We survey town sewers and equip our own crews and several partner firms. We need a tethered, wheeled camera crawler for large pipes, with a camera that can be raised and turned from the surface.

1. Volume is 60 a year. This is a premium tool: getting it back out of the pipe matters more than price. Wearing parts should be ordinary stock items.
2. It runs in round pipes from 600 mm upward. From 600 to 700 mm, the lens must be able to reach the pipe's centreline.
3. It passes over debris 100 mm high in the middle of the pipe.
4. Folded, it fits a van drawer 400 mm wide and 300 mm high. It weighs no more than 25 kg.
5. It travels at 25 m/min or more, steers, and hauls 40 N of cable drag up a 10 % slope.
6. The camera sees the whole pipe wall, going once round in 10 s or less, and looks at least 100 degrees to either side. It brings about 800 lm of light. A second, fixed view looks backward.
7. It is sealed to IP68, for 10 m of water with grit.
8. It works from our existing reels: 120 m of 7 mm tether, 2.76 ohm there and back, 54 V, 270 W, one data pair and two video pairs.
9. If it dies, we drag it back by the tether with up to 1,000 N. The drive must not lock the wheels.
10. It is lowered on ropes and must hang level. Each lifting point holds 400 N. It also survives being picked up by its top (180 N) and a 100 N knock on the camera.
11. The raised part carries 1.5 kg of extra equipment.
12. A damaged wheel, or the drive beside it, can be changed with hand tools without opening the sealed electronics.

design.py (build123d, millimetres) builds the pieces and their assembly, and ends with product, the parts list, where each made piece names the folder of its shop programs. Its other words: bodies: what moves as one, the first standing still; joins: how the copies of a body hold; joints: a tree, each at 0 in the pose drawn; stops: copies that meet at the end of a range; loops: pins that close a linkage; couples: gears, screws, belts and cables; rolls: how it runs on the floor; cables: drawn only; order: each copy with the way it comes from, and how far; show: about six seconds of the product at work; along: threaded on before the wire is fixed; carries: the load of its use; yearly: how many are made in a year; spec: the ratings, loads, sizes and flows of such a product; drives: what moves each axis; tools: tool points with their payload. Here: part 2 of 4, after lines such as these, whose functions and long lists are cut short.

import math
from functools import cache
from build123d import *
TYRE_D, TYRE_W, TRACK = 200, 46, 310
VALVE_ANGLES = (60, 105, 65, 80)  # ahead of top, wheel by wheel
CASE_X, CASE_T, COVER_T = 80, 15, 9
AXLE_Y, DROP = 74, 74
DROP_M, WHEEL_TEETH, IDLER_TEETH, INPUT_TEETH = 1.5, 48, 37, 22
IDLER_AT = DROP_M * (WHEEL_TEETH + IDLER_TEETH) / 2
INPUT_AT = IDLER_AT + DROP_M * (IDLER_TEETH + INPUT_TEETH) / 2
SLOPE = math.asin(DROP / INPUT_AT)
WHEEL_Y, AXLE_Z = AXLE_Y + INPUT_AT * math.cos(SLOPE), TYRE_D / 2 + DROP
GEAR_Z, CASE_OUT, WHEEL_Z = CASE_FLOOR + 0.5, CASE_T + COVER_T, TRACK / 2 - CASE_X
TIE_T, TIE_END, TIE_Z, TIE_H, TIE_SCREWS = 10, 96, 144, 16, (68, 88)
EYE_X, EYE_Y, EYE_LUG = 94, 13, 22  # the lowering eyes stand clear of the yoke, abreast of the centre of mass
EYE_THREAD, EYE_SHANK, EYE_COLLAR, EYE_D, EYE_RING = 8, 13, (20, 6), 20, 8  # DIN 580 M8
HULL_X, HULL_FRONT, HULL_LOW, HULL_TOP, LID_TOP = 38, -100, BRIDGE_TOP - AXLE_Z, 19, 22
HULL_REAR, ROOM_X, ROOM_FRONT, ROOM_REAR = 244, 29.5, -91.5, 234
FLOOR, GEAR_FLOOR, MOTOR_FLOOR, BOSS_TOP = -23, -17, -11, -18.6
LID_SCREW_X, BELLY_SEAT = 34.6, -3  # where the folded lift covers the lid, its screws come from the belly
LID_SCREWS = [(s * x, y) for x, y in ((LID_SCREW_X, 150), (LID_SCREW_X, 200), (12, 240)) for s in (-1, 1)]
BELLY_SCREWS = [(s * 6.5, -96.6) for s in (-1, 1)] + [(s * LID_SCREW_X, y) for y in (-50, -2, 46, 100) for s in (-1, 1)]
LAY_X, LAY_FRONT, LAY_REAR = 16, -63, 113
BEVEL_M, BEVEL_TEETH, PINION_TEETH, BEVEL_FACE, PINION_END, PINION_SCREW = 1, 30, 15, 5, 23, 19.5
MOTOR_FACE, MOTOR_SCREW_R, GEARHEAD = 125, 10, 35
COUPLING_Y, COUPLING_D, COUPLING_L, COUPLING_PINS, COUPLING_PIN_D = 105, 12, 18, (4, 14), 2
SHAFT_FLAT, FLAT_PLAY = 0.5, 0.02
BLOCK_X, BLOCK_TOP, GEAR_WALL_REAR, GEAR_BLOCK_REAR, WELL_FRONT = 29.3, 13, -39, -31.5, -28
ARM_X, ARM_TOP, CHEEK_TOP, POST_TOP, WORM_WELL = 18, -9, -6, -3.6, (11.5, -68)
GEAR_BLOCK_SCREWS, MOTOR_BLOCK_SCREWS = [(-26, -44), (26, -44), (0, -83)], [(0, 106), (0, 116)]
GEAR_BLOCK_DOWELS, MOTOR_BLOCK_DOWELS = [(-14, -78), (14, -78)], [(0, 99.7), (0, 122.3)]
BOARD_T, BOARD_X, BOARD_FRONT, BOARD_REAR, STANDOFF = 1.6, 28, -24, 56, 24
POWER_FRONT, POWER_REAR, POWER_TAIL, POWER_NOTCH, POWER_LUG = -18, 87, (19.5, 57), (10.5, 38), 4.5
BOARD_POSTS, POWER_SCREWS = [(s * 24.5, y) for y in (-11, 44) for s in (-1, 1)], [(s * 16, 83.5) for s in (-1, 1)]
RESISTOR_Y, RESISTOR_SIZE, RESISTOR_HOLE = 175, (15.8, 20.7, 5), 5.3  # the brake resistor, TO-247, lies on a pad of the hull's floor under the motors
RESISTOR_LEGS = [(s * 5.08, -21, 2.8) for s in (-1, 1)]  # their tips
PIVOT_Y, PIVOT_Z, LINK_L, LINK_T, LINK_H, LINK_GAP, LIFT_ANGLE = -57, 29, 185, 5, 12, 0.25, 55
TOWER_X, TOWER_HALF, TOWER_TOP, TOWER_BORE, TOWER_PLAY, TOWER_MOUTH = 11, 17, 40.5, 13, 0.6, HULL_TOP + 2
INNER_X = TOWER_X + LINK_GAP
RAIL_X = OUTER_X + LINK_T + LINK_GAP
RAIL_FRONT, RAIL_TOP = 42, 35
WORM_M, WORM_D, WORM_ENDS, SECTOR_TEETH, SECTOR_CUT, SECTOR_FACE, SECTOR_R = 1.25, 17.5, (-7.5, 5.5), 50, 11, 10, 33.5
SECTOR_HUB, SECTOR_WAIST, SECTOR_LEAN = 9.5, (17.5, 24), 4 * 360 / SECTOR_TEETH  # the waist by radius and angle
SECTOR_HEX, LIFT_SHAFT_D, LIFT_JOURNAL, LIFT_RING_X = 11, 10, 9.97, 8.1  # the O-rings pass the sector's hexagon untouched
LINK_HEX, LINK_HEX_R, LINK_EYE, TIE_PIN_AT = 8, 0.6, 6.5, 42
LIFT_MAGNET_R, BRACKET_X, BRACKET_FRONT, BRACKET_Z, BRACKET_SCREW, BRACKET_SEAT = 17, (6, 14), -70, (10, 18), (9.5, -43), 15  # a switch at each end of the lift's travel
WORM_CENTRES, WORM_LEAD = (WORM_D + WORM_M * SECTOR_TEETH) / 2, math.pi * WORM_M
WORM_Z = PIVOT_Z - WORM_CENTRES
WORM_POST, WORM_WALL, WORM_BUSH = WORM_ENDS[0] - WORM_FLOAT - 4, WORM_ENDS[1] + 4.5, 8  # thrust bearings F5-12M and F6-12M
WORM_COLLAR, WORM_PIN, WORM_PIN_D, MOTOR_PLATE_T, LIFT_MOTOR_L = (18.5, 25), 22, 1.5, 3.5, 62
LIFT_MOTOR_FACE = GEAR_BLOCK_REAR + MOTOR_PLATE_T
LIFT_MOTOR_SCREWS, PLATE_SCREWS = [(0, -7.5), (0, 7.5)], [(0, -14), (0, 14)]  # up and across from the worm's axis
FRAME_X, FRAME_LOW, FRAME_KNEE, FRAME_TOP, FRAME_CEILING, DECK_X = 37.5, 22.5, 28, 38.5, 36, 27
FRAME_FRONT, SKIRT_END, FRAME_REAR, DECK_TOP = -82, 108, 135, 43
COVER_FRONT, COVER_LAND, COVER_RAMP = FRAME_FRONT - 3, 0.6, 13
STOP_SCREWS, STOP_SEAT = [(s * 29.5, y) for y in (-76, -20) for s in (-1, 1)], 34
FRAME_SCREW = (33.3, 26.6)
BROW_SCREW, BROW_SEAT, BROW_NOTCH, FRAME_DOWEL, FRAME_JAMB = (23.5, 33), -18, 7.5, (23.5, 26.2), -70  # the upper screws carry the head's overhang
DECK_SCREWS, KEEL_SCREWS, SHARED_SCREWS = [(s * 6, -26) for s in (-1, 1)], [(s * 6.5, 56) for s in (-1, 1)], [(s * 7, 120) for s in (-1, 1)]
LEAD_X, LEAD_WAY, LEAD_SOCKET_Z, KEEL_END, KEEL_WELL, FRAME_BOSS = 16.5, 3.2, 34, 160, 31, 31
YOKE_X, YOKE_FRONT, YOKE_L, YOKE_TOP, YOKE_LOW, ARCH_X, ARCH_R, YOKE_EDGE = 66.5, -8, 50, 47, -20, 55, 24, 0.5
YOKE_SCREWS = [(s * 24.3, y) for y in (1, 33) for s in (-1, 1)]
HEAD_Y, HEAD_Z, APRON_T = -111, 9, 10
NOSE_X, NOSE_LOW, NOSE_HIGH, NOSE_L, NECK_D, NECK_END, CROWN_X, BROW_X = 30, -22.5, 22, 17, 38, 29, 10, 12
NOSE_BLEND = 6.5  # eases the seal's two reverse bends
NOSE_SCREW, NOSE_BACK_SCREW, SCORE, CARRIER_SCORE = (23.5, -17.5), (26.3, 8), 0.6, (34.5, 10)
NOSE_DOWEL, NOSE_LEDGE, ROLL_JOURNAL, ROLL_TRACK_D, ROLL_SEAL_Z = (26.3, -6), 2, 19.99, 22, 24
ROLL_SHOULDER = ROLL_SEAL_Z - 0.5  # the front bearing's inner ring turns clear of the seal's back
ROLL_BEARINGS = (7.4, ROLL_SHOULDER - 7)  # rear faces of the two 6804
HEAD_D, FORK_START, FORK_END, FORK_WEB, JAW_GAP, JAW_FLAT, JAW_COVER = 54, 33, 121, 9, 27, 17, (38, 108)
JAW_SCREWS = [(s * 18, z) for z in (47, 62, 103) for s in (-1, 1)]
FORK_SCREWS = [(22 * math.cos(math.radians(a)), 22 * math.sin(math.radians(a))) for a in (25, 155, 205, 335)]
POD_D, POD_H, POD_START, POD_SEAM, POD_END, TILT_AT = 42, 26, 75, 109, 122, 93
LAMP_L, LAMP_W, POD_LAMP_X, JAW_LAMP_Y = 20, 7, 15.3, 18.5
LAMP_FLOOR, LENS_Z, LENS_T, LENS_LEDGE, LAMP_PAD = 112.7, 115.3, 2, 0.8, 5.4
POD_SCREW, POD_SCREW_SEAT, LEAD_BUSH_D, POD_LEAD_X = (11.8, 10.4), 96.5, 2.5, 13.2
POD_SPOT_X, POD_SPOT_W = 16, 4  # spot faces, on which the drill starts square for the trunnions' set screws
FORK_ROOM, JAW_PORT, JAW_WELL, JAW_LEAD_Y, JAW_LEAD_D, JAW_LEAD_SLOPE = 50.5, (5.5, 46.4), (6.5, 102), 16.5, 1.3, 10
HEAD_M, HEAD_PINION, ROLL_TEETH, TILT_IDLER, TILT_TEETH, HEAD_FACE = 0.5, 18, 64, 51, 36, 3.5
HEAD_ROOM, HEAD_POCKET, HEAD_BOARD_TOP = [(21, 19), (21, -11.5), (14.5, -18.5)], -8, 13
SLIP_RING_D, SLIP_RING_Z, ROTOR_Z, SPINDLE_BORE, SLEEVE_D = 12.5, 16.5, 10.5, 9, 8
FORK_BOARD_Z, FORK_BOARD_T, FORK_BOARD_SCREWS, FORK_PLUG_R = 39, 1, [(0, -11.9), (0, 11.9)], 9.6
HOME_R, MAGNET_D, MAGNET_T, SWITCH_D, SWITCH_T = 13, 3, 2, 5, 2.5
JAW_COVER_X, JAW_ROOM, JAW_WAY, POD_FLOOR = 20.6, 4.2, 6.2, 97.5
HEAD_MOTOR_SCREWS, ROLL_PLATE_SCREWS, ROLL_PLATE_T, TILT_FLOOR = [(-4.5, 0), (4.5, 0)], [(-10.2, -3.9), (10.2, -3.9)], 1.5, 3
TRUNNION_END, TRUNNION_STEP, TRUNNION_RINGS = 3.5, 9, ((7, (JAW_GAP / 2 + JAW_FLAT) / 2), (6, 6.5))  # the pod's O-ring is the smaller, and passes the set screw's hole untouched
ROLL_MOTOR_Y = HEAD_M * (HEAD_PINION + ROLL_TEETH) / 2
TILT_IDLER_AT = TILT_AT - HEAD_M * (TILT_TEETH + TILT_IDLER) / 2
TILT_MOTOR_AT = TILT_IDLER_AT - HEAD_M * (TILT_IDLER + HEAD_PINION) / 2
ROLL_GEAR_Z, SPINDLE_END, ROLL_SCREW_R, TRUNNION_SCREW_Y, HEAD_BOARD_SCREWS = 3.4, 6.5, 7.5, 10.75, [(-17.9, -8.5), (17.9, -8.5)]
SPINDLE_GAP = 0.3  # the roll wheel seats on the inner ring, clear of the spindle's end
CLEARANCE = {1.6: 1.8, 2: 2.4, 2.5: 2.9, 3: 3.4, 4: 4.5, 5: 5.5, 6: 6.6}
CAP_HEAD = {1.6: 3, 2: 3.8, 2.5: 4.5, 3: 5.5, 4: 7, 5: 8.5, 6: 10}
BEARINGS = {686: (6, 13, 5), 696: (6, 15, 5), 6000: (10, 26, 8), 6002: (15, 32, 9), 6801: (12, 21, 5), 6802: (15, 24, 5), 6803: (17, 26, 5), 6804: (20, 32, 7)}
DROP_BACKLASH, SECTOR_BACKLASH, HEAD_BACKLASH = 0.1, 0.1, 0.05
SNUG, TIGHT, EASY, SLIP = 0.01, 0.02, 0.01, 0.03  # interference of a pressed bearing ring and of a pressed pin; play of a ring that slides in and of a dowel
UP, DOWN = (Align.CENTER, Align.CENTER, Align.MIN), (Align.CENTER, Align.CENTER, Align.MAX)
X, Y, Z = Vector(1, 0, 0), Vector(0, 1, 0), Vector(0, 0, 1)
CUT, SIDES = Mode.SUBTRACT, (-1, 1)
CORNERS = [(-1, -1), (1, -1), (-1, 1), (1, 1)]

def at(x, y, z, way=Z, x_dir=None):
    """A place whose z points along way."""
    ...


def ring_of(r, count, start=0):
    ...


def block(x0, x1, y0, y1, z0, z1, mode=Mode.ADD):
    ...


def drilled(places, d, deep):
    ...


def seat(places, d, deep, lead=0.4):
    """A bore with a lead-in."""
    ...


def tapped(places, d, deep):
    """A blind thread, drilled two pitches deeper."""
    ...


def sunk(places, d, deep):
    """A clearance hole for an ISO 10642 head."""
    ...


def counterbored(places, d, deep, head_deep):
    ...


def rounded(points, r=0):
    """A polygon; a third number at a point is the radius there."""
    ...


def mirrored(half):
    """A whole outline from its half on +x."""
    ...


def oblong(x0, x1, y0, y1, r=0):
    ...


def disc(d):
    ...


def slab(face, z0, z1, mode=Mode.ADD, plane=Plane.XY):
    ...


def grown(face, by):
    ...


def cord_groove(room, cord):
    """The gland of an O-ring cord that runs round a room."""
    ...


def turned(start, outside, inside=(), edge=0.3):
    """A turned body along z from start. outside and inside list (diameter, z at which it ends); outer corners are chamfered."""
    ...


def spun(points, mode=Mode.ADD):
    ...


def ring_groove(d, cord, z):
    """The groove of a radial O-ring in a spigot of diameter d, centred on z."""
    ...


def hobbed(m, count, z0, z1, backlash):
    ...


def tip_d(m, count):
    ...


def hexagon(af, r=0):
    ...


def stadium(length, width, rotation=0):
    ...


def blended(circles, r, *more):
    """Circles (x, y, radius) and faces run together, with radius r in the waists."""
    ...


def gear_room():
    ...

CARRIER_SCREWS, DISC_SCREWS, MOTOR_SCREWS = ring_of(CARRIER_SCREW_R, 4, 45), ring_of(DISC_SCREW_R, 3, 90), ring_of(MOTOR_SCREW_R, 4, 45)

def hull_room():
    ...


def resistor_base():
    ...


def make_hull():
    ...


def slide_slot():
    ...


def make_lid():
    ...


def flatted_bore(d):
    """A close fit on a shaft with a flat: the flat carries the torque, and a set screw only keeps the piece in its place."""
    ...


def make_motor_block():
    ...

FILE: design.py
@cache
def make_gear_block():
    """Carries the layshafts' front bearings, and the worm between a post and the wall."""
    front, post, wall, slot = PINION_END - AXLE_Y, PIVOT_Y + WORM_POST, PIVOT_Y + WORM_WALL, SECTOR_FACE / 2 + 1
    room = WORM_D / 2 + WORM_M + 0.5
    with BuildPart() as p:
        slab(rounded(mirrored([(ARM_X, -87.5, 3), (ARM_X, front, 3.2), (BLOCK_X, front, 1), (BLOCK_X, GEAR_WALL_REAR, 1), (ARM_X, GEAR_WALL_REAR, 3.2), (ARM_X, GEAR_BLOCK_REAR, 1)])), GEAR_FLOOR, CHEEK_TOP)
        block(-BLOCK_X, BLOCK_X, -88, front, ARM_TOP, CHEEK_TOP, CUT)
        slab(oblong(-BLOCK_X, BLOCK_X, front, GEAR_WALL_REAR, 1), CHEEK_TOP, BLOCK_TOP)
        block(-7, 7, post - WORM_BUSH, post, ARM_TOP, POST_TOP)
        block(-slot, slot, front, GEAR_WALL_REAR, POST_TOP, BLOCK_TOP, CUT)
        block(*BRACKET_X, front, GEAR_WALL_REAR, BRACKET_Z[0], BLOCK_TOP, CUT)
        slab(rounded(mirrored([(room, post, 1.6), (room, front, 1.6), (7.6, front), (7.6, wall, 1.6)])), GEAR_FLOOR, POST_TOP, CUT)
        slab(oblong(-7, 7, GEAR_WALL_REAR, GEAR_BLOCK_REAR + 3, 1.6), GEAR_FLOOR, CHEEK_TOP, CUT)
        seat([at(s * LAY_X, front, 0, -Y) for s in SIDES], 15 - SNUG, 5, 0.3)  # 696
        drilled([at(s * LAY_X, front, 0, -Y) for s in SIDES], 11, GEAR_WALL_REAR - front)
        seat([at(0, GEAR_WALL_REAR, WORM_Z, Y)], 8, GEAR_WALL_REAR - post + WORM_BUSH + 1, 0.3)  # bushes 6 x 8 x 8 and 5 x 8 x 8
        tapped([at(x, GEAR_BLOCK_REAR, WORM_Z + z, Y) for z, x in PLATE_SCREWS], 3, 7.5)
        tapped([at(*BRACKET_SCREW, BRACKET_Z[0])], 2.5, 5.8)
        counterbored([at(x, y, BLOCK_TOP) for x, y in GEAR_BLOCK_SCREWS[:2]], 3, BLOCK_TOP - GEAR_FLOOR, 5)
        drilled([at(*GEAR_BLOCK_SCREWS[2], ARM_TOP)], CLEARANCE[3], ARM_TOP - GEAR_FLOOR)
        seat([at(x, y, GEAR_FLOOR, -Z) for x, y in GEAR_BLOCK_DOWELS], 3 + SLIP, ARM_TOP - GEAR_FLOOR, 0.3)
    return p.part


LIFT_SWITCHES = [at(BRACKET_X[0], PIVOT_Y + y, PIVOT_Z + z, -X) for lift in (0, LIFT_ANGLE) for y, z in ring_of(LIFT_MAGNET_R, 1, lift - SECTOR_LEAN - 90)]


@cache
def make_switch_bracket():
    """Holds the lift's two Hall switches beside the sector; the step of the gear block keeps it square. Their adhesive fills the leads' holes, so nothing chafes."""
    with BuildPart() as p:
        slab(oblong(*BRACKET_X, BRACKET_FRONT, GEAR_WALL_REAR, 1), *BRACKET_Z)
        drilled(LIFT_SWITCHES, SWITCH_D + 0.1, SWITCH_T)
        drilled(LIFT_SWITCHES, 2, BRACKET_X[1] - BRACKET_X[0])
        counterbored([at(*BRACKET_SCREW, BRACKET_Z[1])], 2.5, BRACKET_Z[1] - BRACKET_Z[0], BRACKET_Z[1] - BRACKET_SEAT)
    return p.part


@cache
def make_motor_plate():
    """Carries the lift's gearhead by its pilot and face screws; x is up."""
    with BuildPart() as p:
        slab(blended([(0, 0, 10.5)], 3.2, stadium(2 * ARM_X, 9, 90)), 0, MOTOR_PLATE_T)
        seat([at(0, 0, 0, -Z)], 10, MOTOR_PLATE_T, 0.3)
        counterbored([at(x, y, MOTOR_PLATE_T) for x, y in LIFT_MOTOR_SCREWS], 2, MOTOR_PLATE_T, 2.2)
        drilled([at(x, y, MOTOR_PLATE_T) for x, y in PLATE_SCREWS], CLEARANCE[3], MOTOR_PLATE_T)
    return p.part


def board(outline, holes, d, thick=BOARD_T, middle=0):
    with BuildPart() as p:
        slab(outline, 0, thick)
        if holes:
            drilled([at(x, y, thick) for x, y in holes], d, thick)
        if middle:
            drilled([at(0, 0, thick)], middle, thick)
    return p.part


@cache
def make_drive_board():
    return board(oblong(-BOARD_X, BOARD_X, BOARD_FRONT, BOARD_REAR, 3), BOARD_POSTS, 2.7)


@cache
def make_power_board():
    """Notched for the lift's motor, and narrowed between the rear bevel wheels."""
    (tail_x, tail_y), (notch_x, notch_y) = POWER_TAIL, POWER_NOTCH
    outline = [(notch_x, notch_y), (notch_x, POWER_FRONT), (BOARD_X, POWER_FRONT), (BOARD_X, tail_y), (tail_x, tail_y), (tail_x, POWER_REAR)]
    return board(rounded(mirrored(outline), 2), BOARD_POSTS + POWER_SCREWS, 2.7)


@cache
def make_tow_eye():
    with BuildPart() as p:
        turned(-9, [(6, -2), (4.5, 0), (12, 18)], edge=0.5)
        for s in SIDES:
            block(s * 2.5, s * 7, -7, 7, 5, 18, CUT)
        drilled([at(2.5, 0, 12, X)], 6, 5)
    return p.part


# ================================================================ lift
def worm_thread(r):
    """Half the thickness of the worm's thread at a radius."""
    return WORM_LEAD / 4 - (r - WORM_D / 2) * math.tan(math.radians(20))


@cache
def make_worm():
    """Single start, right hand, with its bore finished to 6 with a flat; z = 0 under the lift's pivot, with a gap on +x there."""
    tip, root = WORM_D / 2 + WORM_M, WORM_D / 2 - 1.2 * WORM_M
    section = Plane.XZ * rounded([(r, s * (WORM_LEAD / 2 - worm_thread(r))) for r, s in ((root, -1), (tip + 0.2, -1), (tip + 0.2, 1), (root, 1))])
    turn = Solid.sweep(section, Edge.make_helix(WORM_LEAD, WORM_LEAD, WORM_D / 2), is_frenet=True)
    with BuildPart() as p:
        turned(WORM_ENDS[0], [(2 * tip, WORM_ENDS[1])], edge=0.8)
        for k in range(-3, 2):
            add(Pos(0, 0, k * WORM_LEAD) * turn, mode=CUT)
        slab(flatted_bore(6), *WORM_ENDS, CUT)
    return p.part


@cache
def make_worm_shaft():
    with BuildPart() as p:
        turned(WORM_POST - WORM_BUSH, [(4.99, WORM_ENDS[0]), (5.99, WORM_COLLAR[0]), (10, WORM_COLLAR[1])])
        block(3 - SHAFT_FLAT, 4, -4, 4, WORM_ENDS[0], WORM_ENDS[1] + 0.3, CUT)
        seat([at(0, 0, WORM_COLLAR[1])], 4, 7.5, 0.3)
        drilled([at(5, 0, WORM_PIN, X)], WORM_PIN_D, 10)
    return p.part


def sector_gap(z):
    """The section of a tooth gap at z off the middle plane: what the worm's thread sweeps as the two roll together."""
    pitch, tip = WORM_CENTRES - WORM_D / 2, math.sqrt((WORM_D / 2 + WORM_M) ** 2 - z * z)
    flank = lambda h, s: WORM_LEAD * math.atan2(z, h) / math.tau + s * (worm_thread(math.hypot(z, h)) + SECTOR_BACKLASH / 2)
    rolled = lambda h, s, along: Vector(WORM_CENTRES - h, along, z).rotate(Axis.Z, math.degrees((flank(h, s) - along) / pitch))
    touch = lambda h, s: rolled(h, s, (WORM_D / 2 - h) * 0.01 / (flank(h + 0.01, s) - flank(h, s)))
    heights = [tip + (WORM_CENTRES - SECTOR_R - 0.6 - tip) * k / 4 for k in range(5)]
    sides = [[rolled(tip + 0.25, s, 0) + s * 0.1 * Y] + [touch(h, s) for h in heights] for s in SIDES]
    return Wire.make_polygon(sides[0] + sides[1][::-1])


@cache
def make_worm_sector():
    """Eleven teeth of a throated 50-tooth worm wheel, with its bore finished to a hexagon, and a pocket for the switches' magnet."""
    half, throat = SECTOR_FACE / 2, Pos(WORM_CENTRES, 0) * disc(WORM_D - 2 * WORM_M)
    gap = Solid.make_loft([sector_gap(k * (half + 0.1) / 2) for k in range(-2, 3)])
    with BuildPart() as p:
        revolve(Plane.XZ * (oblong(0, SECTOR_R, -half, half) - throat), Axis.Z)
        slab(sector_outline(), -half, half, Mode.INTERSECT)
        add([Rot(0, 0, (k - SECTOR_CUT / 2) * 360 / SECTOR_TEETH) * gap for k in range(SECTOR_CUT + 1)], mode=CUT)
        slab(Rot(0, 0, SECTOR_LEAN) * hexagon(SECTOR_HEX + 0.05), -half, half, CUT)
        seat([at(0, 0, s * half, s * Z) for s in SIDES], SECTOR_HEX, half, 0.5)
        drilled([at(LIFT_MAGNET_R, 0, half)], MAGNET_D + 0.05, MAGNET_T)
    return p.part


def sector_outline():
    """Its flanks leave the hub on tangents, and are waisted to pass the edge of the lid's pocket."""
    edge, tangent = SECTOR_CUT * 180 / SECTOR_TEETH, SECTOR_WAIST[1] + math.degrees(math.acos(SECTOR_HUB / SECTOR_WAIST[0]))
    side = [ring_of(r, 1, angle)[0] for r, angle in ((SECTOR_HUB, tangent), SECTOR_WAIST, (28, edge), (46, edge))]
    other = [(x, -y) for x, y in side]
    with BuildSketch() as s:
        with BuildLine():
            FilletPolyline(*side, *other[::-1], radius=3)
            ThreePointArc(other[0], (-SECTOR_HUB, 0), side[0])
        make_face()
    return s.sketch.face()


@cache
def make_lift_shaft():
    end = INNER_X + LINK_T
    with BuildPart() as p:
        turned(-end, [(LIFT_JOURNAL, -SECTOR_FACE / 2), (12.8, SECTOR_FACE / 2), (LIFT_JOURNAL, end)], edge=0.25)
        slab(disc(16) - hexagon(SECTOR_HEX), -end, end, CUT)
        for s in SIDES:
            ring_groove(LIFT_SHAFT_D, 1, s * LIFT_RING_X)
            slab(disc(12) - hexagon(LINK_HEX, LINK_HEX_R), s * INNER_X, s * end, CUT)
    return p.part


def link_outline(eye):
    bar = Pos(LINK_L / 2, 0) * stadium(LINK_L + LINK_H, LINK_H)
    return blended([(0, 0, eye)], 3, bar) if eye else bar


def link(eye, bores):
    with BuildPart() as p:
        slab(link_outline(eye), 0, LINK_T)
        for x, d in bores.items():
            seat([at(x, 0, LINK_T)], d, LINK_T, 0.3)
        if eye:
            slab(link_bore(), 0, LINK_T, CUT)
    return p.part


def link_bore():
    return Rot(0, 0, 30) * hexagon(LINK_HEX + 0.05, LINK_HEX_R)


INNER_LINK_BORES = {TIE_PIN_AT: 5 - TIGHT, LINK_L / 2: 7, LINK_L: 5 - TIGHT}


@cache
def make_inner_link():
    """Tie pin and keel pin join the pair, and keep it on the shaft's hexagons."""
    return link(LINK_EYE, INNER_LINK_BORES)


@cache
def make_outer_link():
    return link(0, {0: 7, LINK_L / 2: 5 - TIGHT, LINK_L: 5 - TIGHT})


def frame_section():
    return rounded(mirrored([(FRAME_X, FRAME_LOW), (FRAME_X, FRAME_KNEE), (DECK_X, FRAME_TOP)]))


@cache
def make_top_frame():
    with BuildPart() as p:
        slab(frame_section(), -FRAME_REAR, -FRAME_FRONT, plane=Plane.XZ)
        for s in SIDES:
            block(s * DECK_X, s * FRAME_X, SKIRT_END, FRAME_REAR, FRAME_LOW, FRAME_TOP, CUT)
        channel = [(LEAD_X + 3, FRAME_FRONT), (LEAD_X + 3, FRAME_JAMB), (RAIL_X, FRAME_JAMB + 4, 3.2), (RAIL_X, RAIL_FRONT - 4), (DECK_X, RAIL_FRONT - 4, 3.2), (DECK_X, FRAME_REAR)]
        slab(rounded(mirrored(channel)), FRAME_LOW, FRAME_CEILING, CUT)
        slab(oblong(-10, 10, -31, -21, 3), FRAME_BOSS, FRAME_CEILING)
        slab(oblong(-TOWER_X - TOWER_PLAY, TOWER_X + TOWER_PLAY, FRAME_FRONT - 5, PIVOT_Y + TOWER_HALF + 1, 3), FRAME_CEILING, FRAME_TOP, CUT)
        slab(oblong(0, LEAD_X + 3, FRAME_FRONT - 5, PIVOT_Y - 5, 3), FRAME_CEILING, FRAME_TOP, CUT)
        drilled([at(s * FRAME_X, PIVOT_Y, PIVOT_Z, s * X) for s in SIDES], 5 - TIGHT, FRAME_X - RAIL_X)
        drilled([at(x, y, FRAME_TOP) for x, y in STOP_SCREWS], 6, FRAME_TOP - STOP_SEAT)
        drilled([at(x, y, FRAME_TOP) for x, y in STOP_SCREWS], 3, FRAME_TOP - FRAME_LOW)
        front = lambda spot: [at(s * spot[0], FRAME_FRONT, spot[1], -Y) for s in SIDES]
        tapped(front(FRAME_SCREW), 3, 7)
        tapped(front(BROW_SCREW), 4, 10.2)
        seat(front(FRAME_DOWEL), 3 - TIGHT, 4.5, 0.3)
        tapped([at(x, y, FRAME_TOP) for x, y in YOKE_SCREWS], 3, 8.5)
        drilled([at(x, y, FRAME_TOP) for x, y in DECK_SCREWS], 3, 8)
        sunk([at(x, y, FRAME_TOP) for x, y in KEEL_SCREWS], 3, FRAME_TOP - FRAME_CEILING)
        drilled([at(x, y, FRAME_TOP) for x, y in SHARED_SCREWS], CLEARANCE[3], FRAME_TOP - FRAME_CEILING)
    return p.part


@cache
def make_top_cover():
    """Closes the channel of the head's lead."""
    with BuildPart() as p:
        slab(rounded([(COVER_FRONT, FRAME_TOP), (COVER_FRONT, FRAME_TOP + COVER_LAND), (COVER_FRONT + COVER_RAMP, DECK_TOP), (FRAME_REAR, DECK_TOP), (FRAME_REAR, FRAME_TOP)]), -DECK_X, DECK_X, plane=Plane.YZ)
        way = [(0, FRAME_REAR + 5), (0, 105), (LEAD_X, 75), (LEAD_X, -73)]
        slab(rounded([(x + 3, y, 2.8) for x, y in way] + [(x - 3, y, 2.8) for x, y in way[::-1]]), FRAME_TOP, FRAME_TOP + LEAD_WAY, CUT)
        slab(oblong(-TOWER_X - TOWER_PLAY, TOWER_X + TOWER_PLAY, PIVOT_Y - TOWER_HALF - TOWER_PLAY, PIVOT_Y + TOWER_HALF + TOWER_PLAY, 3), FRAME_TOP, TOWER_TOP + TOWER_PLAY, CUT)
        sunk([at(x, y, DECK_TOP) for x, y in DECK_SCREWS + SHARED_SCREWS], 3, DECK_TOP - FRAME_TOP)
        drilled([at(x, y, DECK_TOP) for x, y in YOKE_SCREWS], CLEARANCE[3], DECK_TOP - FRAME_TOP)
    return p.part


@cache
def make_keel():
    """Guides the inner links and carries the socket of the coiled lead."""
    boss, top = FRAME_REAR + 0.3, LEAD_SOCKET_Z + 11.5
    with BuildPart() as p:
        slab(rounded([(RAIL_FRONT, FRAME_LOW), (KEEL_END, FRAME_LOW), (KEEL_END, top), (boss, top), (boss, FRAME_CEILING), (RAIL_FRONT, FRAME_CEILING)]), -TOWER_X, TOWER_X, plane=Plane.YZ)
        slab(slide_slot(), -TOWER_X, TOWER_X, CUT, Plane.YZ)
        drilled([at(0, KEEL_END, LEAD_SOCKET_Z, Y)], 16, 8)  # M16 x 1
        drilled([at(0, KEEL_END, LEAD_SOCKET_Z, Y)], 15, 10.5)
        slab(oblong(-4.2, 4.2, boss - 3, KEEL_END - 9, 2.7), KEEL_WELL, top, CUT)  # passes the lead's plugs
        drilled([at(x, y, FRAME_CEILING) for x, y in KEEL_SCREWS + SHARED_SCREWS], 3, FRAME_CEILING - PIVOT_Z)
    return p.part


@cache
def make_yoke():
    notch = DECK_X + 0.2
    with BuildPart() as p:
        slab(rounded(mirrored([(YOKE_X, YOKE_TOP, YOKE_EDGE), (YOKE_X, YOKE_LOW, YOKE_EDGE), (ARCH_X, YOKE_LOW, YOKE_EDGE), (ARCH_X, FRAME_TOP, ARCH_R), (notch, FRAME_TOP), (notch, DECK_TOP)])), -YOKE_FRONT - YOKE_L, -YOKE_FRONT, plane=Plane.XZ)
        sunk([at(x, y, YOKE_TOP) for x, y in YOKE_SCREWS], 3, YOKE_TOP - DECK_TOP)
    return p.part


# ================================================================ head
CROWN = FRAME_TOP - HEAD_Z
NOSE_SCREWS, NOSE_BACK_SCREWS, NOSE_DOWELS = [[(s * x, y) for s in SIDES] for x, y in (NOSE_SCREW, NOSE_BACK_SCREW, NOSE_DOWEL)]
FRAME_SCREWS, BROW_SCREWS, FRAME_DOWELS = [[(s * x, z - HEAD_Z) for s in SIDES] for x, z in (FRAME_SCREW, BROW_SCREW, FRAME_DOWEL)]
ROLL_SCREWS = ring_of(ROLL_SCREW_R, 3, 90)
LEAD_HOLE, MOTOR_LEAD_HOLE = (LEAD_X, 18.4), (-6, ROLL_MOTOR_Y - 3.5)
LEAD_HOLE_D, LEAD_SEAL_D = 6.5, 7.6  # the lead's plugs pass through


@cache
def nose_room():
    return blended([], NOSE_BLEND, Pos(0, ROLL_MOTOR_Y) * stadium(14, 12.1), rounded(mirrored(HEAD_ROOM), 3))


def head_pocket():
    """Room for the head board's parts, with a corner that meets the lead's hole."""
    (x, top), *lower = HEAD_ROOM
    corner = LEAD_X - LEAD_HOLE_D / 2 - 0.2
    return rounded([(x, top), (corner, top), (corner, HEAD_BOARD_TOP, 0), (-x, HEAD_BOARD_TOP), *((-u, v) for u, v in lower), *lower[::-1]], 3)


@cache
def make_head_carrier():
    low, knee, depth = FRAME_LOW - HEAD_Z, FRAME_KNEE - HEAD_Z, HEAD_Y - FRAME_FRONT
    with BuildPart() as p:
        slab(rounded(mirrored([(FRAME_X, NOSE_LOW), (FRAME_X, knee), (DECK_X, CROWN)])), depth, 0)
        block(-FRAME_X, FRAME_X, NOSE_LOW, low, depth, -APRON_T, CUT)
        for s in SIDES:
            slab(rounded([(CROWN, -21), (CROWN, 0), (NOSE_HIGH, 0)]), s * BROW_X, s * FRAME_X, CUT, Plane.YZ)
            slab(Pos(s * (NOSE_X + CARRIER_SCORE[0]) / 2, CARRIER_SCORE[1]) * stadium(CARRIER_SCORE[0] - NOSE_X + 1, 1), -SCORE, 0, CUT)
        slab(head_pocket(), HEAD_POCKET, 0, CUT)
        drilled([at(0, ROLL_MOTOR_Y, 0)], 12.05, 26)
        drilled([at(*MOTOR_LEAD_HOLE, 0)], 3.5, 24)
        drilled([at(*LEAD_HOLE, depth, -Z)], LEAD_HOLE_D, -depth - 2.5)
        seat([at(*LEAD_HOLE, depth, -Z)], LEAD_SEAL_D, 6, 0.3)
        block(MOTOR_LEAD_HOLE[0] - 1.75, MOTOR_LEAD_HOLE[0] + 1.75, HEAD_BOARD_TOP - 1, MOTOR_LEAD_HOLE[1], HEAD_POCKET, 0, CUT)
        tapped([at(x, ROLL_MOTOR_Y + y, 0) for x, y in ROLL_PLATE_SCREWS], 2, 4.3)
        tapped([at(x, y, 0) for x, y in NOSE_SCREWS], 4, 7.2)
        seat([at(x, y, 0) for x, y in NOSE_DOWELS], 3 - TIGHT, 4.5, 0.3)
        counterbored([at(x, y, -APRON_T, -Z) for x, y in NOSE_BACK_SCREWS], 3, APRON_T, 3.5)
        counterbored([at(x, y, 0) for x, y in FRAME_SCREWS], 3, -depth, 5)
        drilled([at(x, y, 0) for x, y in BROW_SCREWS], CLEARANCE[4], -depth)
        for x, y in BROW_SCREWS:
            slab(Pos(x, y + 5) * stadium(10 + BROW_NOTCH, BROW_NOTCH, 90), BROW_SEAT, 0, CUT)
        seat([at(x, y, depth, -Z) for x, y in FRAME_DOWELS], 3 + SLIP, 5, 0.3)
    return p.part


@cache
def make_roll_plate():
    """Carries the roll motor by its face screws."""
    with BuildPart() as p:
        slab(blended([], 1, stadium(13.4, 11.5), oblong(-12.4, 12.4, -6, -1.8, 1)), 0, ROLL_PLATE_T)
        drilled([at(0, 0, ROLL_PLATE_T)], 4.2, ROLL_PLATE_T)
        for d, spots in ((1.6, HEAD_MOTOR_SCREWS), (2, ROLL_PLATE_SCREWS)):
            drilled([at(x, y, ROLL_PLATE_T) for x, y in spots], CLEARANCE[d], ROLL_PLATE_T)
    return p.part

@cache
def make_nose():
    (rear, front), (_, outside, wide) = ROLL_BEARINGS, BEARINGS[6804]
    with BuildPart() as p:
        slab(rounded(mirrored([(NOSE_X, NOSE_LOW, 1), (NOSE_X, NOSE_HIGH, 1), (CROWN_X + 7.5, NOSE_HIGH, 3.2), (CROWN_X, CROWN, 3)])), 0, NOSE_L)
        slab(disc(NECK_D), NOSE_L, NECK_END)
        slab(nose_room(), 0, NOSE_LEDGE, CUT)
        slab(blended([(0, 0, 17.3)], 2.6, Pos(0, ROLL_MOTOR_Y) * stadium(14, 12.1), oblong(-17, 17, 0, HEAD_ROOM[0][1], 2.6)), NOSE_LEDGE, rear, CUT)
        slab(cord_groove(nose_room(), 1), 0, 0.75, CUT)
        seat([at(0, 0, rear, -Z)], outside - SNUG, wide, 0.3)  # 6804
        seat([at(0, 0, NECK_END)], outside - SNUG, NECK_END - front)  # 6804; shaft seal 22 x 32 x 5
        drilled([at(0, 0, front)], outside - 3, wide)
        counterbored([at(x, y, NOSE_L) for x, y in NOSE_SCREWS], 4, NOSE_L, 5)
        tapped([at(x, y, 0, -Z) for x, y in NOSE_BACK_SCREWS], 3, 6.5)
        seat([at(x, y, 0, -Z) for x, y in NOSE_DOWELS], 3 + SLIP, 5, 0.3)
        tapped([at(x, y, NOSE_LEDGE, -Z) for x, y in HEAD_BOARD_SCREWS], 2, 4.1)
        for s in SIDES:
            block(s * (NOSE_X - SCORE), s * NOSE_X, -0.5, 0.5, 0, NOSE_L, CUT)
            slab(Pos(s * NOSE_X, 0) * stadium(2 * NOSE_X - NECK_D - 5, 1), NOSE_L - SCORE, NOSE_L, CUT)
    return p.part


@cache
def make_spindle():
    end = FORK_START + 5
    with BuildPart() as p:
        turned(SPINDLE_END, [(ROLL_JOURNAL, ROLL_SHOULDER), (ROLL_TRACK_D, NECK_END + 1), (HEAD_D, FORK_START), (29.96, end)], [(SPINDLE_BORE, SLIP_RING_Z - 1), (SLIP_RING_D + 0.7, FORK_START - 2), (18, end)])
        ring_groove(30, 1.5, FORK_START + 2.5)
        for x, y in FORK_BOARD_SCREWS:
            slab(Pos(x, y) * disc(4.6), end, FORK_BOARD_Z)
        tapped([at(x, y, FORK_BOARD_Z) for x, y in FORK_BOARD_SCREWS], 2, 4.7)
        tapped([at(x, y, SPINDLE_END, -Z) for x, y in ROLL_SCREWS], 2.5, 5.7)
        sunk([at(x, y, NECK_END + 1, -Z) for x, y in FORK_SCREWS], 2.5, 3)
    return p.part


@cache
def make_roll_spacer():
    with BuildPart() as p:
        turned(ROLL_BEARINGS[0] + BEARINGS[6804][2], [(23.5, ROLL_BEARINGS[1])], [(20.1, ROLL_BEARINGS[1])], 0)
    return p.part


@cache
def make_roll_wheel():
    """Also the spindle's end cap: its screws clamp the bearings' inner rings."""
    with BuildPart() as p:
        turned(ROLL_GEAR_Z, [(tip_d(HEAD_M, ROLL_TEETH), ROLL_GEAR_Z + HEAD_FACE), (23.5, ROLL_BEARINGS[0])], [(SLEEVE_D + 0.6, SPINDLE_END - SPINDLE_GAP), (20.02, ROLL_BEARINGS[0])], 0.15)
        hobbed(HEAD_M, ROLL_TEETH, ROLL_GEAR_Z, ROLL_GEAR_Z + HEAD_FACE, HEAD_BACKLASH)
        sunk([at(x, y, ROLL_GEAR_Z, -Z) for x, y in ROLL_SCREWS], 2.5, HEAD_FACE)
        drilled([at(0, -HOME_R, ROLL_GEAR_Z, -Z)], MAGNET_D + 0.05, MAGNET_T)
    return p.part


def pinion_bore():
    """For a 3 mm motor shaft with its flat."""
    return disc(3.05) - oblong(1.03, 2, -2, 2)


@cache
def make_head_pinion():
    with BuildPart() as p:
        turned(0, [(tip_d(HEAD_M, HEAD_PINION), HEAD_FACE)], edge=0.2)
        hobbed(HEAD_M, HEAD_PINION, 0, HEAD_FACE, HEAD_BACKLASH)
        slab(pinion_bore(), 0, HEAD_FACE, CUT)
    return p.part


@cache
def make_tilt_idler():
    with BuildPart() as p:
        turned(0, [(tip_d(HEAD_M, TILT_IDLER), HEAD_FACE)], [(3.1, HEAD_FACE)], 0.2)
        hobbed(HEAD_M, TILT_IDLER, 0, HEAD_FACE, HEAD_BACKLASH)
    return p.part


TRUNNION_SHANK = [(5.97, TRUNNION_STEP), (6.97, JAW_FLAT + 0.2)]


def trunnion_features():
    for d, z in TRUNNION_RINGS:
        ring_groove(d, 1, z)
    block(3, 4, -4, 4, TRUNNION_SCREW_Y - 1.6, TRUNNION_SCREW_Y + 1.6, CUT)


@cache
def make_tilt_gear():
    """The upper trunnion; z from the roll axis."""
    with BuildPart() as p:
        turned(TRUNNION_END, [*TRUNNION_SHANK, (tip_d(HEAD_M, TILT_TEETH), JAW_FLAT + 0.2 + HEAD_FACE)], edge=0.2)
        hobbed(HEAD_M, TILT_TEETH, JAW_FLAT + 0.2, JAW_FLAT + 0.2 + HEAD_FACE, HEAD_BACKLASH)
        trunnion_features()
    return p.part


@cache
def make_hollow_trunnion():
    with BuildPart() as p:
        turned(TRUNNION_END, [*TRUNNION_SHANK, (9, JAW_FLAT + 1.2)], [(2.6, JAW_FLAT + 1.2)], 0.2)
        trunnion_features()
    return p.part


def jaw_plane(s):
    """On the flat of the upper (1) or lower (-1) jaw: y along the head, z away from the roll axis."""
    return Plane((0, s * JAW_FLAT, 0), x_dir=-s * X, z_dir=s * Y)


@cache
def jaw_room():
    return blended([(0, TILT_IDLER_AT, 13.9)], 3, oblong(-10.3, 10.3, JAW_COVER[0] + 4.2, JAW_COVER[1] - 4.2, 3))


def lamp_pocket():
    return stadium(LAMP_L - 2 * LENS_LEDGE, LAMP_W - 2 * LENS_LEDGE)


def lamp_recess(x, y, rotation):
    """The lens lies on a ledge over the board's pocket."""
    slab(Pos(x, y) * stadium(LAMP_L, LAMP_W, rotation), LENS_Z, POD_END, CUT)
    slab(Pos(x, y) * Rot(0, 0, rotation) * lamp_pocket(), LAMP_FLOOR, LENS_Z, CUT)


def jaw_lead_way(s):
    """The direction in which a lamp's lead comes up through the jaw, under the cover's seal."""
    return Z.rotate(Axis.X, -s * JAW_LEAD_SLOPE)


@cache
def make_fork():
    r, jaw = HEAD_D / 2, JAW_GAP / 2
    with BuildPart() as p:
        spun([(0, FORK_ROOM), (15, FORK_ROOM), (15, FORK_START + 0.5), (15.5, FORK_START), (r - 0.3, FORK_START), (r, FORK_START + 0.3), (r, FORK_END, 12), (0, FORK_END)])
        slab(oblong(-jaw, jaw, TILT_MOTOR_AT + 9.5, FORK_END + 5, 3.2), -r, r, CUT, Plane.YZ)
        for s in SIDES:
            slab(oblong(-jaw, jaw, TILT_MOTOR_AT + 3, FORK_END + 5, 3.2), *sorted((s * FORK_WEB, s * r)), CUT, Plane.YZ)
            block(-r, r, s * JAW_FLAT, s * r, *JAW_COVER, CUT)
            seat([at(0, s * JAW_FLAT, TILT_AT, s * Y)], 9, JAW_FLAT - jaw, 0.3)
            tapped([at(x, s * JAW_FLAT, z, s * Y) for x, z in JAW_SCREWS[:2]], 2, 4.5)
            drilled([at(x, s * JAW_FLAT, z, s * Y) for x, z in JAW_SCREWS[2:]], 2, JAW_FLAT - jaw)
            drilled([at(s * JAW_PORT[0], s * JAW_FLAT, JAW_PORT[1], s * Y)], 8, 6)  # passes the leads with their plugs
            drilled([at(s * JAW_WELL[0], s * JAW_FLAT, JAW_WELL[1], s * Y)], 3, 2.8)
            lamp_recess(0, s * JAW_LAMP_Y, 0)
            drilled([at(s * JAW_WELL[0], s * JAW_LEAD_Y, LAMP_FLOOR, jaw_lead_way(s)) * Pos(0, 0, 0.2)], JAW_LEAD_D, 10.2)
        drilled([at(0, -JAW_FLAT, TILT_MOTOR_AT, -Y)], 12.4, 2 * JAW_FLAT - TILT_FLOOR)
        drilled([at(0, JAW_FLAT, TILT_MOTOR_AT, Y)], 4, TILT_FLOOR)  # pilot of the 12 mm gearhead
        counterbored([at(x, JAW_FLAT, TILT_MOTOR_AT, Y) for x, _ in HEAD_MOTOR_SCREWS], 1.6, TILT_FLOOR, 1.7)
        drilled([at(0, JAW_FLAT, TILT_IDLER_AT, Y)], 3 - TIGHT, JAW_FLAT - jaw)
        drilled([at(0, -JAW_FLAT, TILT_AT - HOME_R, -Y)], SWITCH_D + 0.1, SWITCH_T)
        tapped([at(x, y, FORK_START, -Z) for x, y in FORK_SCREWS], 2.5, 5.8)
    return p.part


@cache
def make_jaw_cover():
    """z = 0 lies on the jaw's flat."""
    high = HEAD_D / 2 - JAW_FLAT
    with BuildPart() as p:
        slab(Pos(0, -JAW_FLAT) * disc(HEAD_D) & oblong(-JAW_COVER_X, JAW_COVER_X, 0, high + 1), 0.1 - JAW_COVER[1], -JAW_COVER[0] - 0.1, plane=Plane.XZ)
        slab(jaw_room(), 0, JAW_ROOM, CUT)
        slab(oblong(-9, 9, JAW_COVER[0] + 4.2, JAW_COVER[1] - 4.2, 3), 0, JAW_WAY, CUT)
        counterbored([at(x, y, high) for x, y in JAW_SCREWS], 2, high, high - 1.5)
        slab(cord_groove(jaw_room(), 1), 0, 0.75, CUT)
    return p.part


def pod_flats():
    for s in SIDES:
        block(-POD_D, POD_D, s * POD_H / 2, s * POD_D, POD_START, POD_END, CUT)


POD_SCREWS = [(sx * POD_SCREW[0], sy * POD_SCREW[1]) for sx, sy in CORNERS]


@cache
def pod_room():
    return stadium(28, 17)


@cache
def make_pod():
    r = POD_D / 2
    with BuildPart() as p:
        spun([(0, POD_START), (r - 3, POD_START), (r, POD_START + 3), (r, POD_SEAM - 0.3), (r - 0.3, POD_SEAM), (0, POD_SEAM)])
        pod_flats()
        slab(pod_room(), POD_FLOOR, POD_SEAM, CUT)
        slab(cord_groove(pod_room(), 1), POD_SEAM - 0.75, POD_SEAM, CUT)
        seat([at(0, s * POD_H / 2, TILT_AT, s * Y) for s in SIDES], 7, POD_H / 2 - TRUNNION_STEP + 0.4, 0.3)
        seat([at(0, s * (TRUNNION_STEP - 0.4), TILT_AT, s * Y) for s in SIDES], 6, TRUNNION_STEP, 0.45)
        drilled([at(0, -POD_H / 2, TILT_AT - HOME_R, -Y)], MAGNET_D + 0.05, MAGNET_T)
        drilled([at(0, 0, POD_FLOOR)], 4, POD_FLOOR - TILT_AT)
        for s in SIDES:
            slab(Pos(s * (TRUNNION_SCREW_Y + POD_SPOT_W / 2), TILT_AT) * stadium(2 * POD_SPOT_W, POD_SPOT_W), POD_SPOT_X, r, CUT, Plane.YZ)
        drilled([at(r, s * TRUNNION_SCREW_Y, TILT_AT, X) for s in SIDES], 3, r - 9)
        drilled([at(r, s * TRUNNION_SCREW_Y, TILT_AT, X) for s in SIDES], 2.5, r)
        counterbored([at(x, y, POD_START, -Z) for x, y in POD_SCREWS], 1.6, POD_SEAM - POD_START, POD_SCREW_SEAT - POD_START)
    return p.part


@cache
def make_pod_face():
    r = POD_D / 2
    with BuildPart() as p:
        spun([(8, POD_SEAM), (r - 0.3, POD_SEAM), (r, POD_SEAM + 0.3), (r, POD_END - 5.5), (12.3, POD_END - 0.6), (11.7, POD_END), (10.8, POD_END), (9, POD_END - 2.2), (9, POD_END - 4.5), (8, POD_END - 4.5)])
        pod_flats()
        for s in SIDES:
            lamp_recess(s * POD_LAMP_X, 0, 90)
            drilled([at(s * POD_LEAD_X, 0, POD_SEAM, -Z)], LEAD_BUSH_D, 3)
            drilled([at(s * POD_LEAD_X, 0, POD_SEAM, -Z)], 1.2, LAMP_FLOOR - POD_SEAM)
        tapped([at(x, y, POD_SEAM, -Z) for x, y in POD_SCREWS], 1.6, 4.2)
    return p.part


@cache
def make_lamp_lens():
    with BuildPart() as p:
        slab(stadium(LAMP_L - 0.3, LAMP_W - 0.3), 0, LENS_T)
    return p.part


@cache
def make_lamp_board():
    """Leaves a way for its lead along the pocket's inner wall."""
    return board(oblong(-7.2, 7.2, -1.7, 2.5, 1), [], 0, 1)


@cache
def make_head_board():
    """Its parts face the carrier; the slip ring's sleeve is gripped in its middle."""
    outline = [(x - 0.4, y + 0.3) for x, y in HEAD_ROOM[1:]]
    return board(rounded(mirrored([(outline[0][0], HEAD_BOARD_TOP - 0.4), *outline]), 3), HEAD_BOARD_SCREWS, 2.2, middle=SLEEVE_D - 0.3)


@cache
def make_fork_board():
    return board(disc(28.6), FORK_BOARD_SCREWS, 2.2, FORK_BOARD_T)


# ================================================================ bought parts
def plain(start, outside, inside=(), edge=0.0):
    with BuildPart() as p:
        turned(start, outside, inside, edge)
    return p.part


def key_socket(z, d, deep):
    slab(hexagon(d), z - deep, z, CUT)


@cache
def cap_screw(d, length):
    with BuildPart() as p:
        spun([(0, -length), (0.38 * d, -length), (d / 2, 0.12 * d - length), (d / 2, 0), (CAP_HEAD[d] / 2, 0), (CAP_HEAD[d] / 2, 0.9 * d), (CAP_HEAD[d] / 2 - 0.1 * d, d), (0, d)])
        key_socket(d, {1.6: 1.5, 2: 1.5, 2.5: 2, 3: 2.5, 4: 3, 5: 4, 6: 5}[d], 0.55 * d)
    return p.part


@cache
def sunk_screw(d, length):
    with BuildPart() as p:
        spun([(0, -length), (0.4 * d, -length), (d / 2, 0.1 * d - length), (d / 2, -0.62 * d), (1.12 * d, 0), (0, 0)])
        key_socket(0, {2.5: 1.5, 3: 2, 4: 2.5, 6: 4}[d], 0.44 * d)
    return p.part


@cache
def set_screw(d, length):
    with BuildPart() as p:
        spun([(0, -length), (0.38 * d, -length), (d / 2, 0.12 * d - length), (d / 2, 0), (0, 0)])
        key_socket(0, d / 2, 1.5)
    return p.part


@cache
def dowel(d, length):
    return plain(0, [(d, length)], edge=0.1 * d)


@cache
def inner_ring(number):
    d, outside, wide = BEARINGS[number]
    return plain(0, [(d + 0.32 * (outside - d), wide)], [(d, wide)], 0.2)


@cache
def outer_ring(number):
    d, outside, wide = BEARINGS[number]
    return plain(0, [(outside, wide)], [(d + 0.32 * (outside - d) + 0.1, wide)], 0.3)


@cache
def shaft_seal(d, outside, wide):
    """A sprung lip seal, open toward z = 0, with lip and rubber jacket at their free sizes."""
    r, R = d / 2 - 0.15, outside / 2 + 0.08
    with BuildPart() as p:
        spun([(R - 0.3, 0), (R, 0.3), (R, wide - 0.3), (R - 0.3, wide), (r + 0.5, wide), (r + 0.5, 0.6 * wide), (r, 0.3 * wide), (r, 0.15 * wide), (r + 1.2, 0.15 * wide), (r + 1.5, 0.7 * wide), (R - 1.2, 0.7 * wide), (R - 1.2, 0)])
    return p.part


@cache
def o_ring(bore, cord):
    with BuildPart() as p:
        Torus((bore + cord) / 2, cord / 2)
    return p.part


def cord_ring(room, cord):
    """An O-ring as it lies in its groove round a room; z = 0 is the groove's floor."""
    path = Pos(0, 0, cord / 2) * grown(room, 0.8 + 0.675 * cord).outer_wire()
    return Solid.sweep(Face(Wire.make_circle(cord / 2, Plane(path @ 0, z_dir=path % 0))), path)


def parallel_key(width, length):
    with BuildPart() as p:
        slab(stadium(length, width, 90), 0, width, plane=Plane.YZ)
    return p.part


def flatted_shaft(d, start, end, flat_from):
    with BuildPart() as p:
        turned(start, [(d, end)], edge=0.2)
        block(d / 2 - SHAFT_FLAT, d, -d, d, flat_from, end, CUT)
    return p.part


def pinned_shaft(d, start, end, pin_at, pin_d):
    with BuildPart() as p:
        turned(start, [(d - EASY, end)], edge=0.2)
        drilled([at(d / 2, 0, pin_at, X)], pin_d, d)
    return p.part


def drive_motor():
    """26 mm gearhead, motor and encoder; the output face is z = 0."""
    with BuildPart() as p:
        turned(-96, [(25, -87), (26, -30.5), (24, -30), (26, 0), (12.97, 1.5)], edge=0.3)
        drilled([at(0, 0, 1.5)], 6.1, 9.5)
        drilled([at(x, y, 0) for x, y in MOTOR_SCREWS], 3, 8)
    return p.part


def gearmotor(d, length, pilot, screw, screws, shaft=3):
    """Encoder, motor and gearhead; the output face is z = 0."""
    with BuildPart() as p:
        turned(-length, [(d - 0.6, 4 - length), (d, 0), (pilot - 0.02, 1)], edge=0.2)
        drilled([at(0, 0, 1)], shaft + 0.1, 6)
        drilled([at(x, y, 0) for x, y in screws], screw, 3.6)
    return p.part


def standoff():
    with BuildPart() as p:
        slab(hexagon(4.5), 0, STANDOFF)
        Cylinder(1.25, 6, align=DOWN)
        drilled([at(0, 0, STANDOFF)], 2.5, 7)
    return p.part


def hex_fitting(thread, deep, af, high, outside, bore=(), sealed=True):
    """A panel fitting: thread below z = 0, hexagon above with the groove of its O-ring, then round steps."""
    with BuildPart() as p:
        slab(hexagon(af), 0, high)
        turned(-deep, [(thread, 0), (af - 0.5, high), *outside], edge=0.4)
        if sealed:
            slab(disc(thread + 2.7) - disc(thread), 0, 0.75, CUT)
        for d, length in bore:
            drilled([at(0, 0, outside[-1][1])], d, length)
    return p.part


def lead_plug():
    """Black screw-locking plug with a ribbed sleeve; z = 0 is the keel's end."""
    with BuildPart() as p:
        spun([(7, 5), (11, 5), (11.5, 5.5), (11.5, 24), (10.6, 24.5), (10.6, 27)] + [(r, z + k) for z in range(28, 54, 4) for r, k in ((11.5, 0), (11.5, 2), (10.8, 2.5), (10.8, 3.5))] + [(10, 58), (6.5, 68), (0, 68), (0, 16), (7, 16)])
    return p.part


def tether_plug():
    """z = 0 is the hull's tail face."""
    with BuildPart() as p:
        spun([(9, 6), (13.5, 6), (14.5, 7), (14.5, 29), (13, 30), (13, 76), (9, 92), (7, 92), (7, 106), (0, 106), (0, 20), (9, 20)])
        with PolarLocations(15, 12):
            with Locations((0, 0, 6)):
                Cylinder(1.4, 24, align=UP, mode=CUT)
    return p.part


def bend_spring():
    path = Edge.make_helix(5, 90, 7.96)
    return Solid.sweep(Face(Wire.make_circle(1, Plane(path @ 0, z_dir=path % 0))), path, is_frenet=True)


def tether_grip():
    """A sleeve that is clamped on the tether, with an eye for the sling at its front end."""
    with BuildPart() as p:
        turned(0, [(12, 45)], [(7, 45)], 0.8)
        slab(Pos(9, 6) * stadium(16, 10), -2, 2, plane=Plane.YZ)
        drilled([at(0, 0, 45)], 7, 45)
        drilled([at(2, 12, 6, X)], 4.5, 4)
    return p.part


@cache
def eye_bolt():
    """DIN 580; z = 0 is the face of its collar."""
    with BuildPart() as p:
        turned(-EYE_SHANK, [(EYE_THREAD, 0), EYE_COLLAR], edge=0.8)
        with Locations(at(0, 0, EYE_D / 2 + EYE_RING + 0.2, Y)):
            Torus((EYE_D + EYE_RING) / 2, EYE_RING / 2)
    return p.part


def brake_resistor():
    """TO-247, with its screw hole at the origin and its two legs toward -y."""
    _, long, thick = RESISTOR_SIZE
    with BuildPart() as p:
        slab(resistor_base(), 0, thick)
        for x, y, z in RESISTOR_LEGS:
            block(x - 0.75, x + 0.75, y, RESISTOR_HOLE - long, z - 0.4, z + 0.4)
        drilled([at(0, 0, thick)], 3.6, thick)
    return p.part


def camera_module():
    with BuildPart() as p:
        turned(102, [(15.96, POD_END - 4.6)], edge=0.3)
        block(-7, 7, -7, 7, 100.4, 102)
        spun([(0, POD_END - 4.6), (6.5, POD_END - 4.6), (3, POD_END - 6.5), (0, POD_END - 6)], CUT)
    return p.part


# ================================================================ places
TRACTOR = Pos(0, 0, AXLE_Z)
HEAD = TRACTOR * at(0, HEAD_Y, HEAD_Z, -Y, X)
BEVEL_LEAD = 360 / BEVEL_TEETH / 4  # the axles' turn that meshes the bevels while the pinions' screws stand upright
AXLE_WAY = Vector(0, math.cos(math.radians(BEVEL_LEAD)), math.sin(math.radians(BEVEL_LEAD)))
CASES = [at(sx * CASE_X, sy * WHEEL_Y, TYRE_D / 2, sx * X, (0, -sy * math.cos(SLOPE), math.sin(SLOPE))) for sx, sy in CORNERS]
CAPS = [c * Pos(INPUT_AT, 0) for c in CASES]
CARRIERS = [at(0, sy * AXLE_Y, AXLE_Z, sx * X, Y) for sx, sy in CORNERS]
AXLES = [at(0, sy * AXLE_Y, AXLE_Z, sx * X, AXLE_WAY) for sx, sy in CORNERS]
INPUTS = [a * Pos(0, 0, CASE_X) for a in AXLES]
LAYS = [TRACTOR * at(s * LAY_X, 0, 0, Y, Z) for s in SIDES]
PINIONS = [TRACTOR * at(sx * LAY_X, sy * AXLE_Y, 0, Y, Z) for sx, sy in CORNERS]
MOTORS = [TRACTOR * at(s * LAY_X, MOTOR_FACE, 0, -Y, Z) for s in SIDES]
WORM = TRACTOR * at(0, PIVOT_Y, WORM_Z, Y, Z)
LIFT_MOTOR = TRACTOR * at(0, LIFT_MOTOR_FACE, WORM_Z, -Y, Z)
PIVOT = TRACTOR * at(0, PIVOT_Y, PIVOT_Z, X, -Z)
SECTOR = PIVOT * Rot(0, 0, -SECTOR_LEAN)
LINKS = TRACTOR * at(0, PIVOT_Y, PIVOT_Z, X, Y)
BRIDGES = [Rot(0, 0, 0), Rot(0, 0, 180)]
TIES = [at(s * CASE_X, 0, TIE_Z, -s * X, Y) for s in SIDES]
EYES = [Pos(s * EYE_X, EYE_Y, TIE_Z + TIE_H / 2) for s in SIDES]
RESISTOR = TRACTOR * Pos(0, RESISTOR_Y, GEAR_FLOOR)
JAWS = [HEAD * Location(jaw_plane(s)) for s in (1, -1)]
TRUNNIONS = [HEAD * at(0, 0, TILT_AT, s * Y, X) for s in (1, -1)]
ROLL_MOTOR, TILT_MOTOR = HEAD * Pos(0, ROLL_MOTOR_Y, 0), HEAD * at(0, JAW_FLAT - TILT_FLOOR, TILT_MOTOR_AT, Y, X)
TILT_PINION = HEAD * at(0, JAW_FLAT + 0.2, TILT_MOTOR_AT, Y, Z) * Rot(0, 0, 180 / HEAD_PINION)
LAMPS = [HEAD * Pos(0, s * JAW_LAMP_Y) * Rot(0, 0, 90 - 90 * s) for s in (1, -1)] + [HEAD * Pos(s * POD_LAMP_X, 0) * Rot(0, 0, -s * 90) for s in (1, -1)]
HEAD_BOARD, TETHER_GRIP = HEAD * at(0, 0, NOSE_LEDGE, -Z, -X), at(-2, 503, -55, (0, 1, -2), X)
POWER_TOP, DRIVE_TOP, HEAD_BOARD_Z = BOSS_TOP + BOARD_T, BOSS_TOP + 2 * BOARD_T + STANDOFF, NOSE_LEDGE - BOARD_T
KEEL_FACE = TRACTOR * at(0, KEEL_END, LEAD_SOCKET_Z, Y, X)


def tail(spot):
    return TRACTOR * at(spot[0], HULL_REAR, spot[1], Y, X)


def turn_in(case, way):
    plane = Plane(case)
    return math.degrees(math.atan2(way.dot(plane.y_dir), way.dot(plane.x_dir)))


def meshed(case, valve):
    """The places of idler and wheel that mesh with the input gear and put the valve where it stands."""
    drive, tooth = turn_in(case, AXLE_WAY) - 180 / INPUT_TEETH, 360 / WHEEL_TEETH
    wheel = drive * INPUT_TEETH / WHEEL_TEETH
    wheel += tooth * round((turn_in(case, Vector(0, -math.sin(math.radians(valve)), math.cos(math.radians(valve)))) - wheel) / tooth)
    return case * Pos(IDLER_AT, 0) * Rot(0, 0, -drive * INPUT_TEETH / IDLER_TEETH), case * Rot(0, 0, wheel)


IDLERS, WHEELS = zip(*map(meshed, CASES, VALVE_ANGLES))
PINS = [c * Pos(IDLER_AT, 0) for c in CASES]
RIMS = [w * Pos(0, 0, WHEEL_Z) for w in WHEELS]


def on(places, z=0, spots=((0, 0),), way=Z):
    """Each spot at height z on each of the places."""
    return [place * at(x, y, z, way, X) for place in places for x, y in spots]


def radial(places, r, zs):
    return [place * at(r, 0, z, X) for place in places for z in zs]


if __name__ == "__main__":
    T, H = [TRACTOR], [HEAD]
    bearing_places = {
        "inner wheel": on(WHEELS, 2), "outer wheel": on(WHEELS, 20), "idler": on(PINS, 10),
        "input": [p for k in range(4) for z in (2.5, 19.5) for p in on(CAPS[k:k + 1], z)],
        "bevel": on(CARRIERS, 27), "axle": on(CARRIERS, 34.5), "lay": on(PINIONS, PINION_END),
        "roll": [p for z in ROLL_BEARINGS for p in on(H, z)]}
    case_cord, jaw_cord = cord_ring(gear_room(), 1.5), cord_ring(jaw_room(), 1)
    gear_key, wheel_key, motor, motor_shaft = parallel_key(5, 10), parallel_key(4, 16), drive_motor(), pinned_shaft(6, -8, 11.5, MOTOR_FACE - COUPLING_Y - COUPLING_PINS[1], COUPLING_PIN_D)
    head_motor, post = gearmotor(12, 26, 4, 1.6, HEAD_MOTOR_SCREWS), standoff()
    washer, link_bush = plain(0, [(12, 1.6)], [(6.4, 1.6)]), plain(0, [(7.03, LINK_T)], [(5.04, LINK_T)], 0.2)
    tower_bush, tilt_bush = plain(0, [(TOWER_BORE + 0.03, 6)], [(LIFT_SHAFT_D + 0.02, 6)], 0.5), plain(0, [(9.03, 4)], [(7.02, 4)], 0.3)
    magnet, hall_switch = plain(0, [(MAGNET_D, MAGNET_T)]), plain(0, [(SWITCH_D, SWITCH_T)], edge=0.2)
    lead_bush, frame_pin = plain(0, [(LEAD_BUSH_D + 0.3, 3)], [(0.8, 3)], 0.15), plain(0, [(5, 16)], [(0, 10), (3, 16)], 0.3)
    assembly = Compound(children=[
        TRACTOR * make_hull(),  # Hull-1
        TRACTOR * make_lid(),  # Lid-1
        TRACTOR * Pos(0, 0, HULL_TOP - 1.15) * cord_ring(hull_room(), 1.5),  # Lid seal-1
        *[p * sunk_screw(2.5, 8) for p in on(T, LID_TOP, LID_SCREWS)],  # Lid screw
        *[p * cap_screw(2.5, 25) for p in on(T, BELLY_SEAT, BELLY_SCREWS, -Z)],  # Belly screw
        TRACTOR * Pos(0, 0, POWER_TOP + STANDOFF) * make_drive_board(),  # Drive board-1
        TRACTOR * Pos(0, 0, BOSS_TOP) * make_power_board(),  # Power board-1
        *[p * post for p in on(T, POWER_TOP, BOARD_POSTS)],  # Standoff
        *[p * cap_screw(2.5, 6) for p in on(T, POWER_TOP, POWER_SCREWS) + on(T, DRIVE_TOP, BOARD_POSTS)],  # Board screw
        RESISTOR * brake_resistor(),  # Brake resistor-1
        RESISTOR * Pos(0, 0, RESISTOR_SIZE[2]) * cap_screw(3, 10),  # Resistor screw-1
        *[p * dowel(3, 8) for p in on(T, GEAR_FLOOR - 4, GEAR_BLOCK_DOWELS) + on(T, MOTOR_FLOOR - 4, MOTOR_BLOCK_DOWELS)],  # Block dowel
        TRACTOR * make_gear_block(),  # Gear block-1
        TRACTOR * make_motor_block(),  # Motor block-1
        *[p * cap_screw(3, 30) for p in on(T, BLOCK_TOP - 5, GEAR_BLOCK_SCREWS[:2])],  # Gear block screw
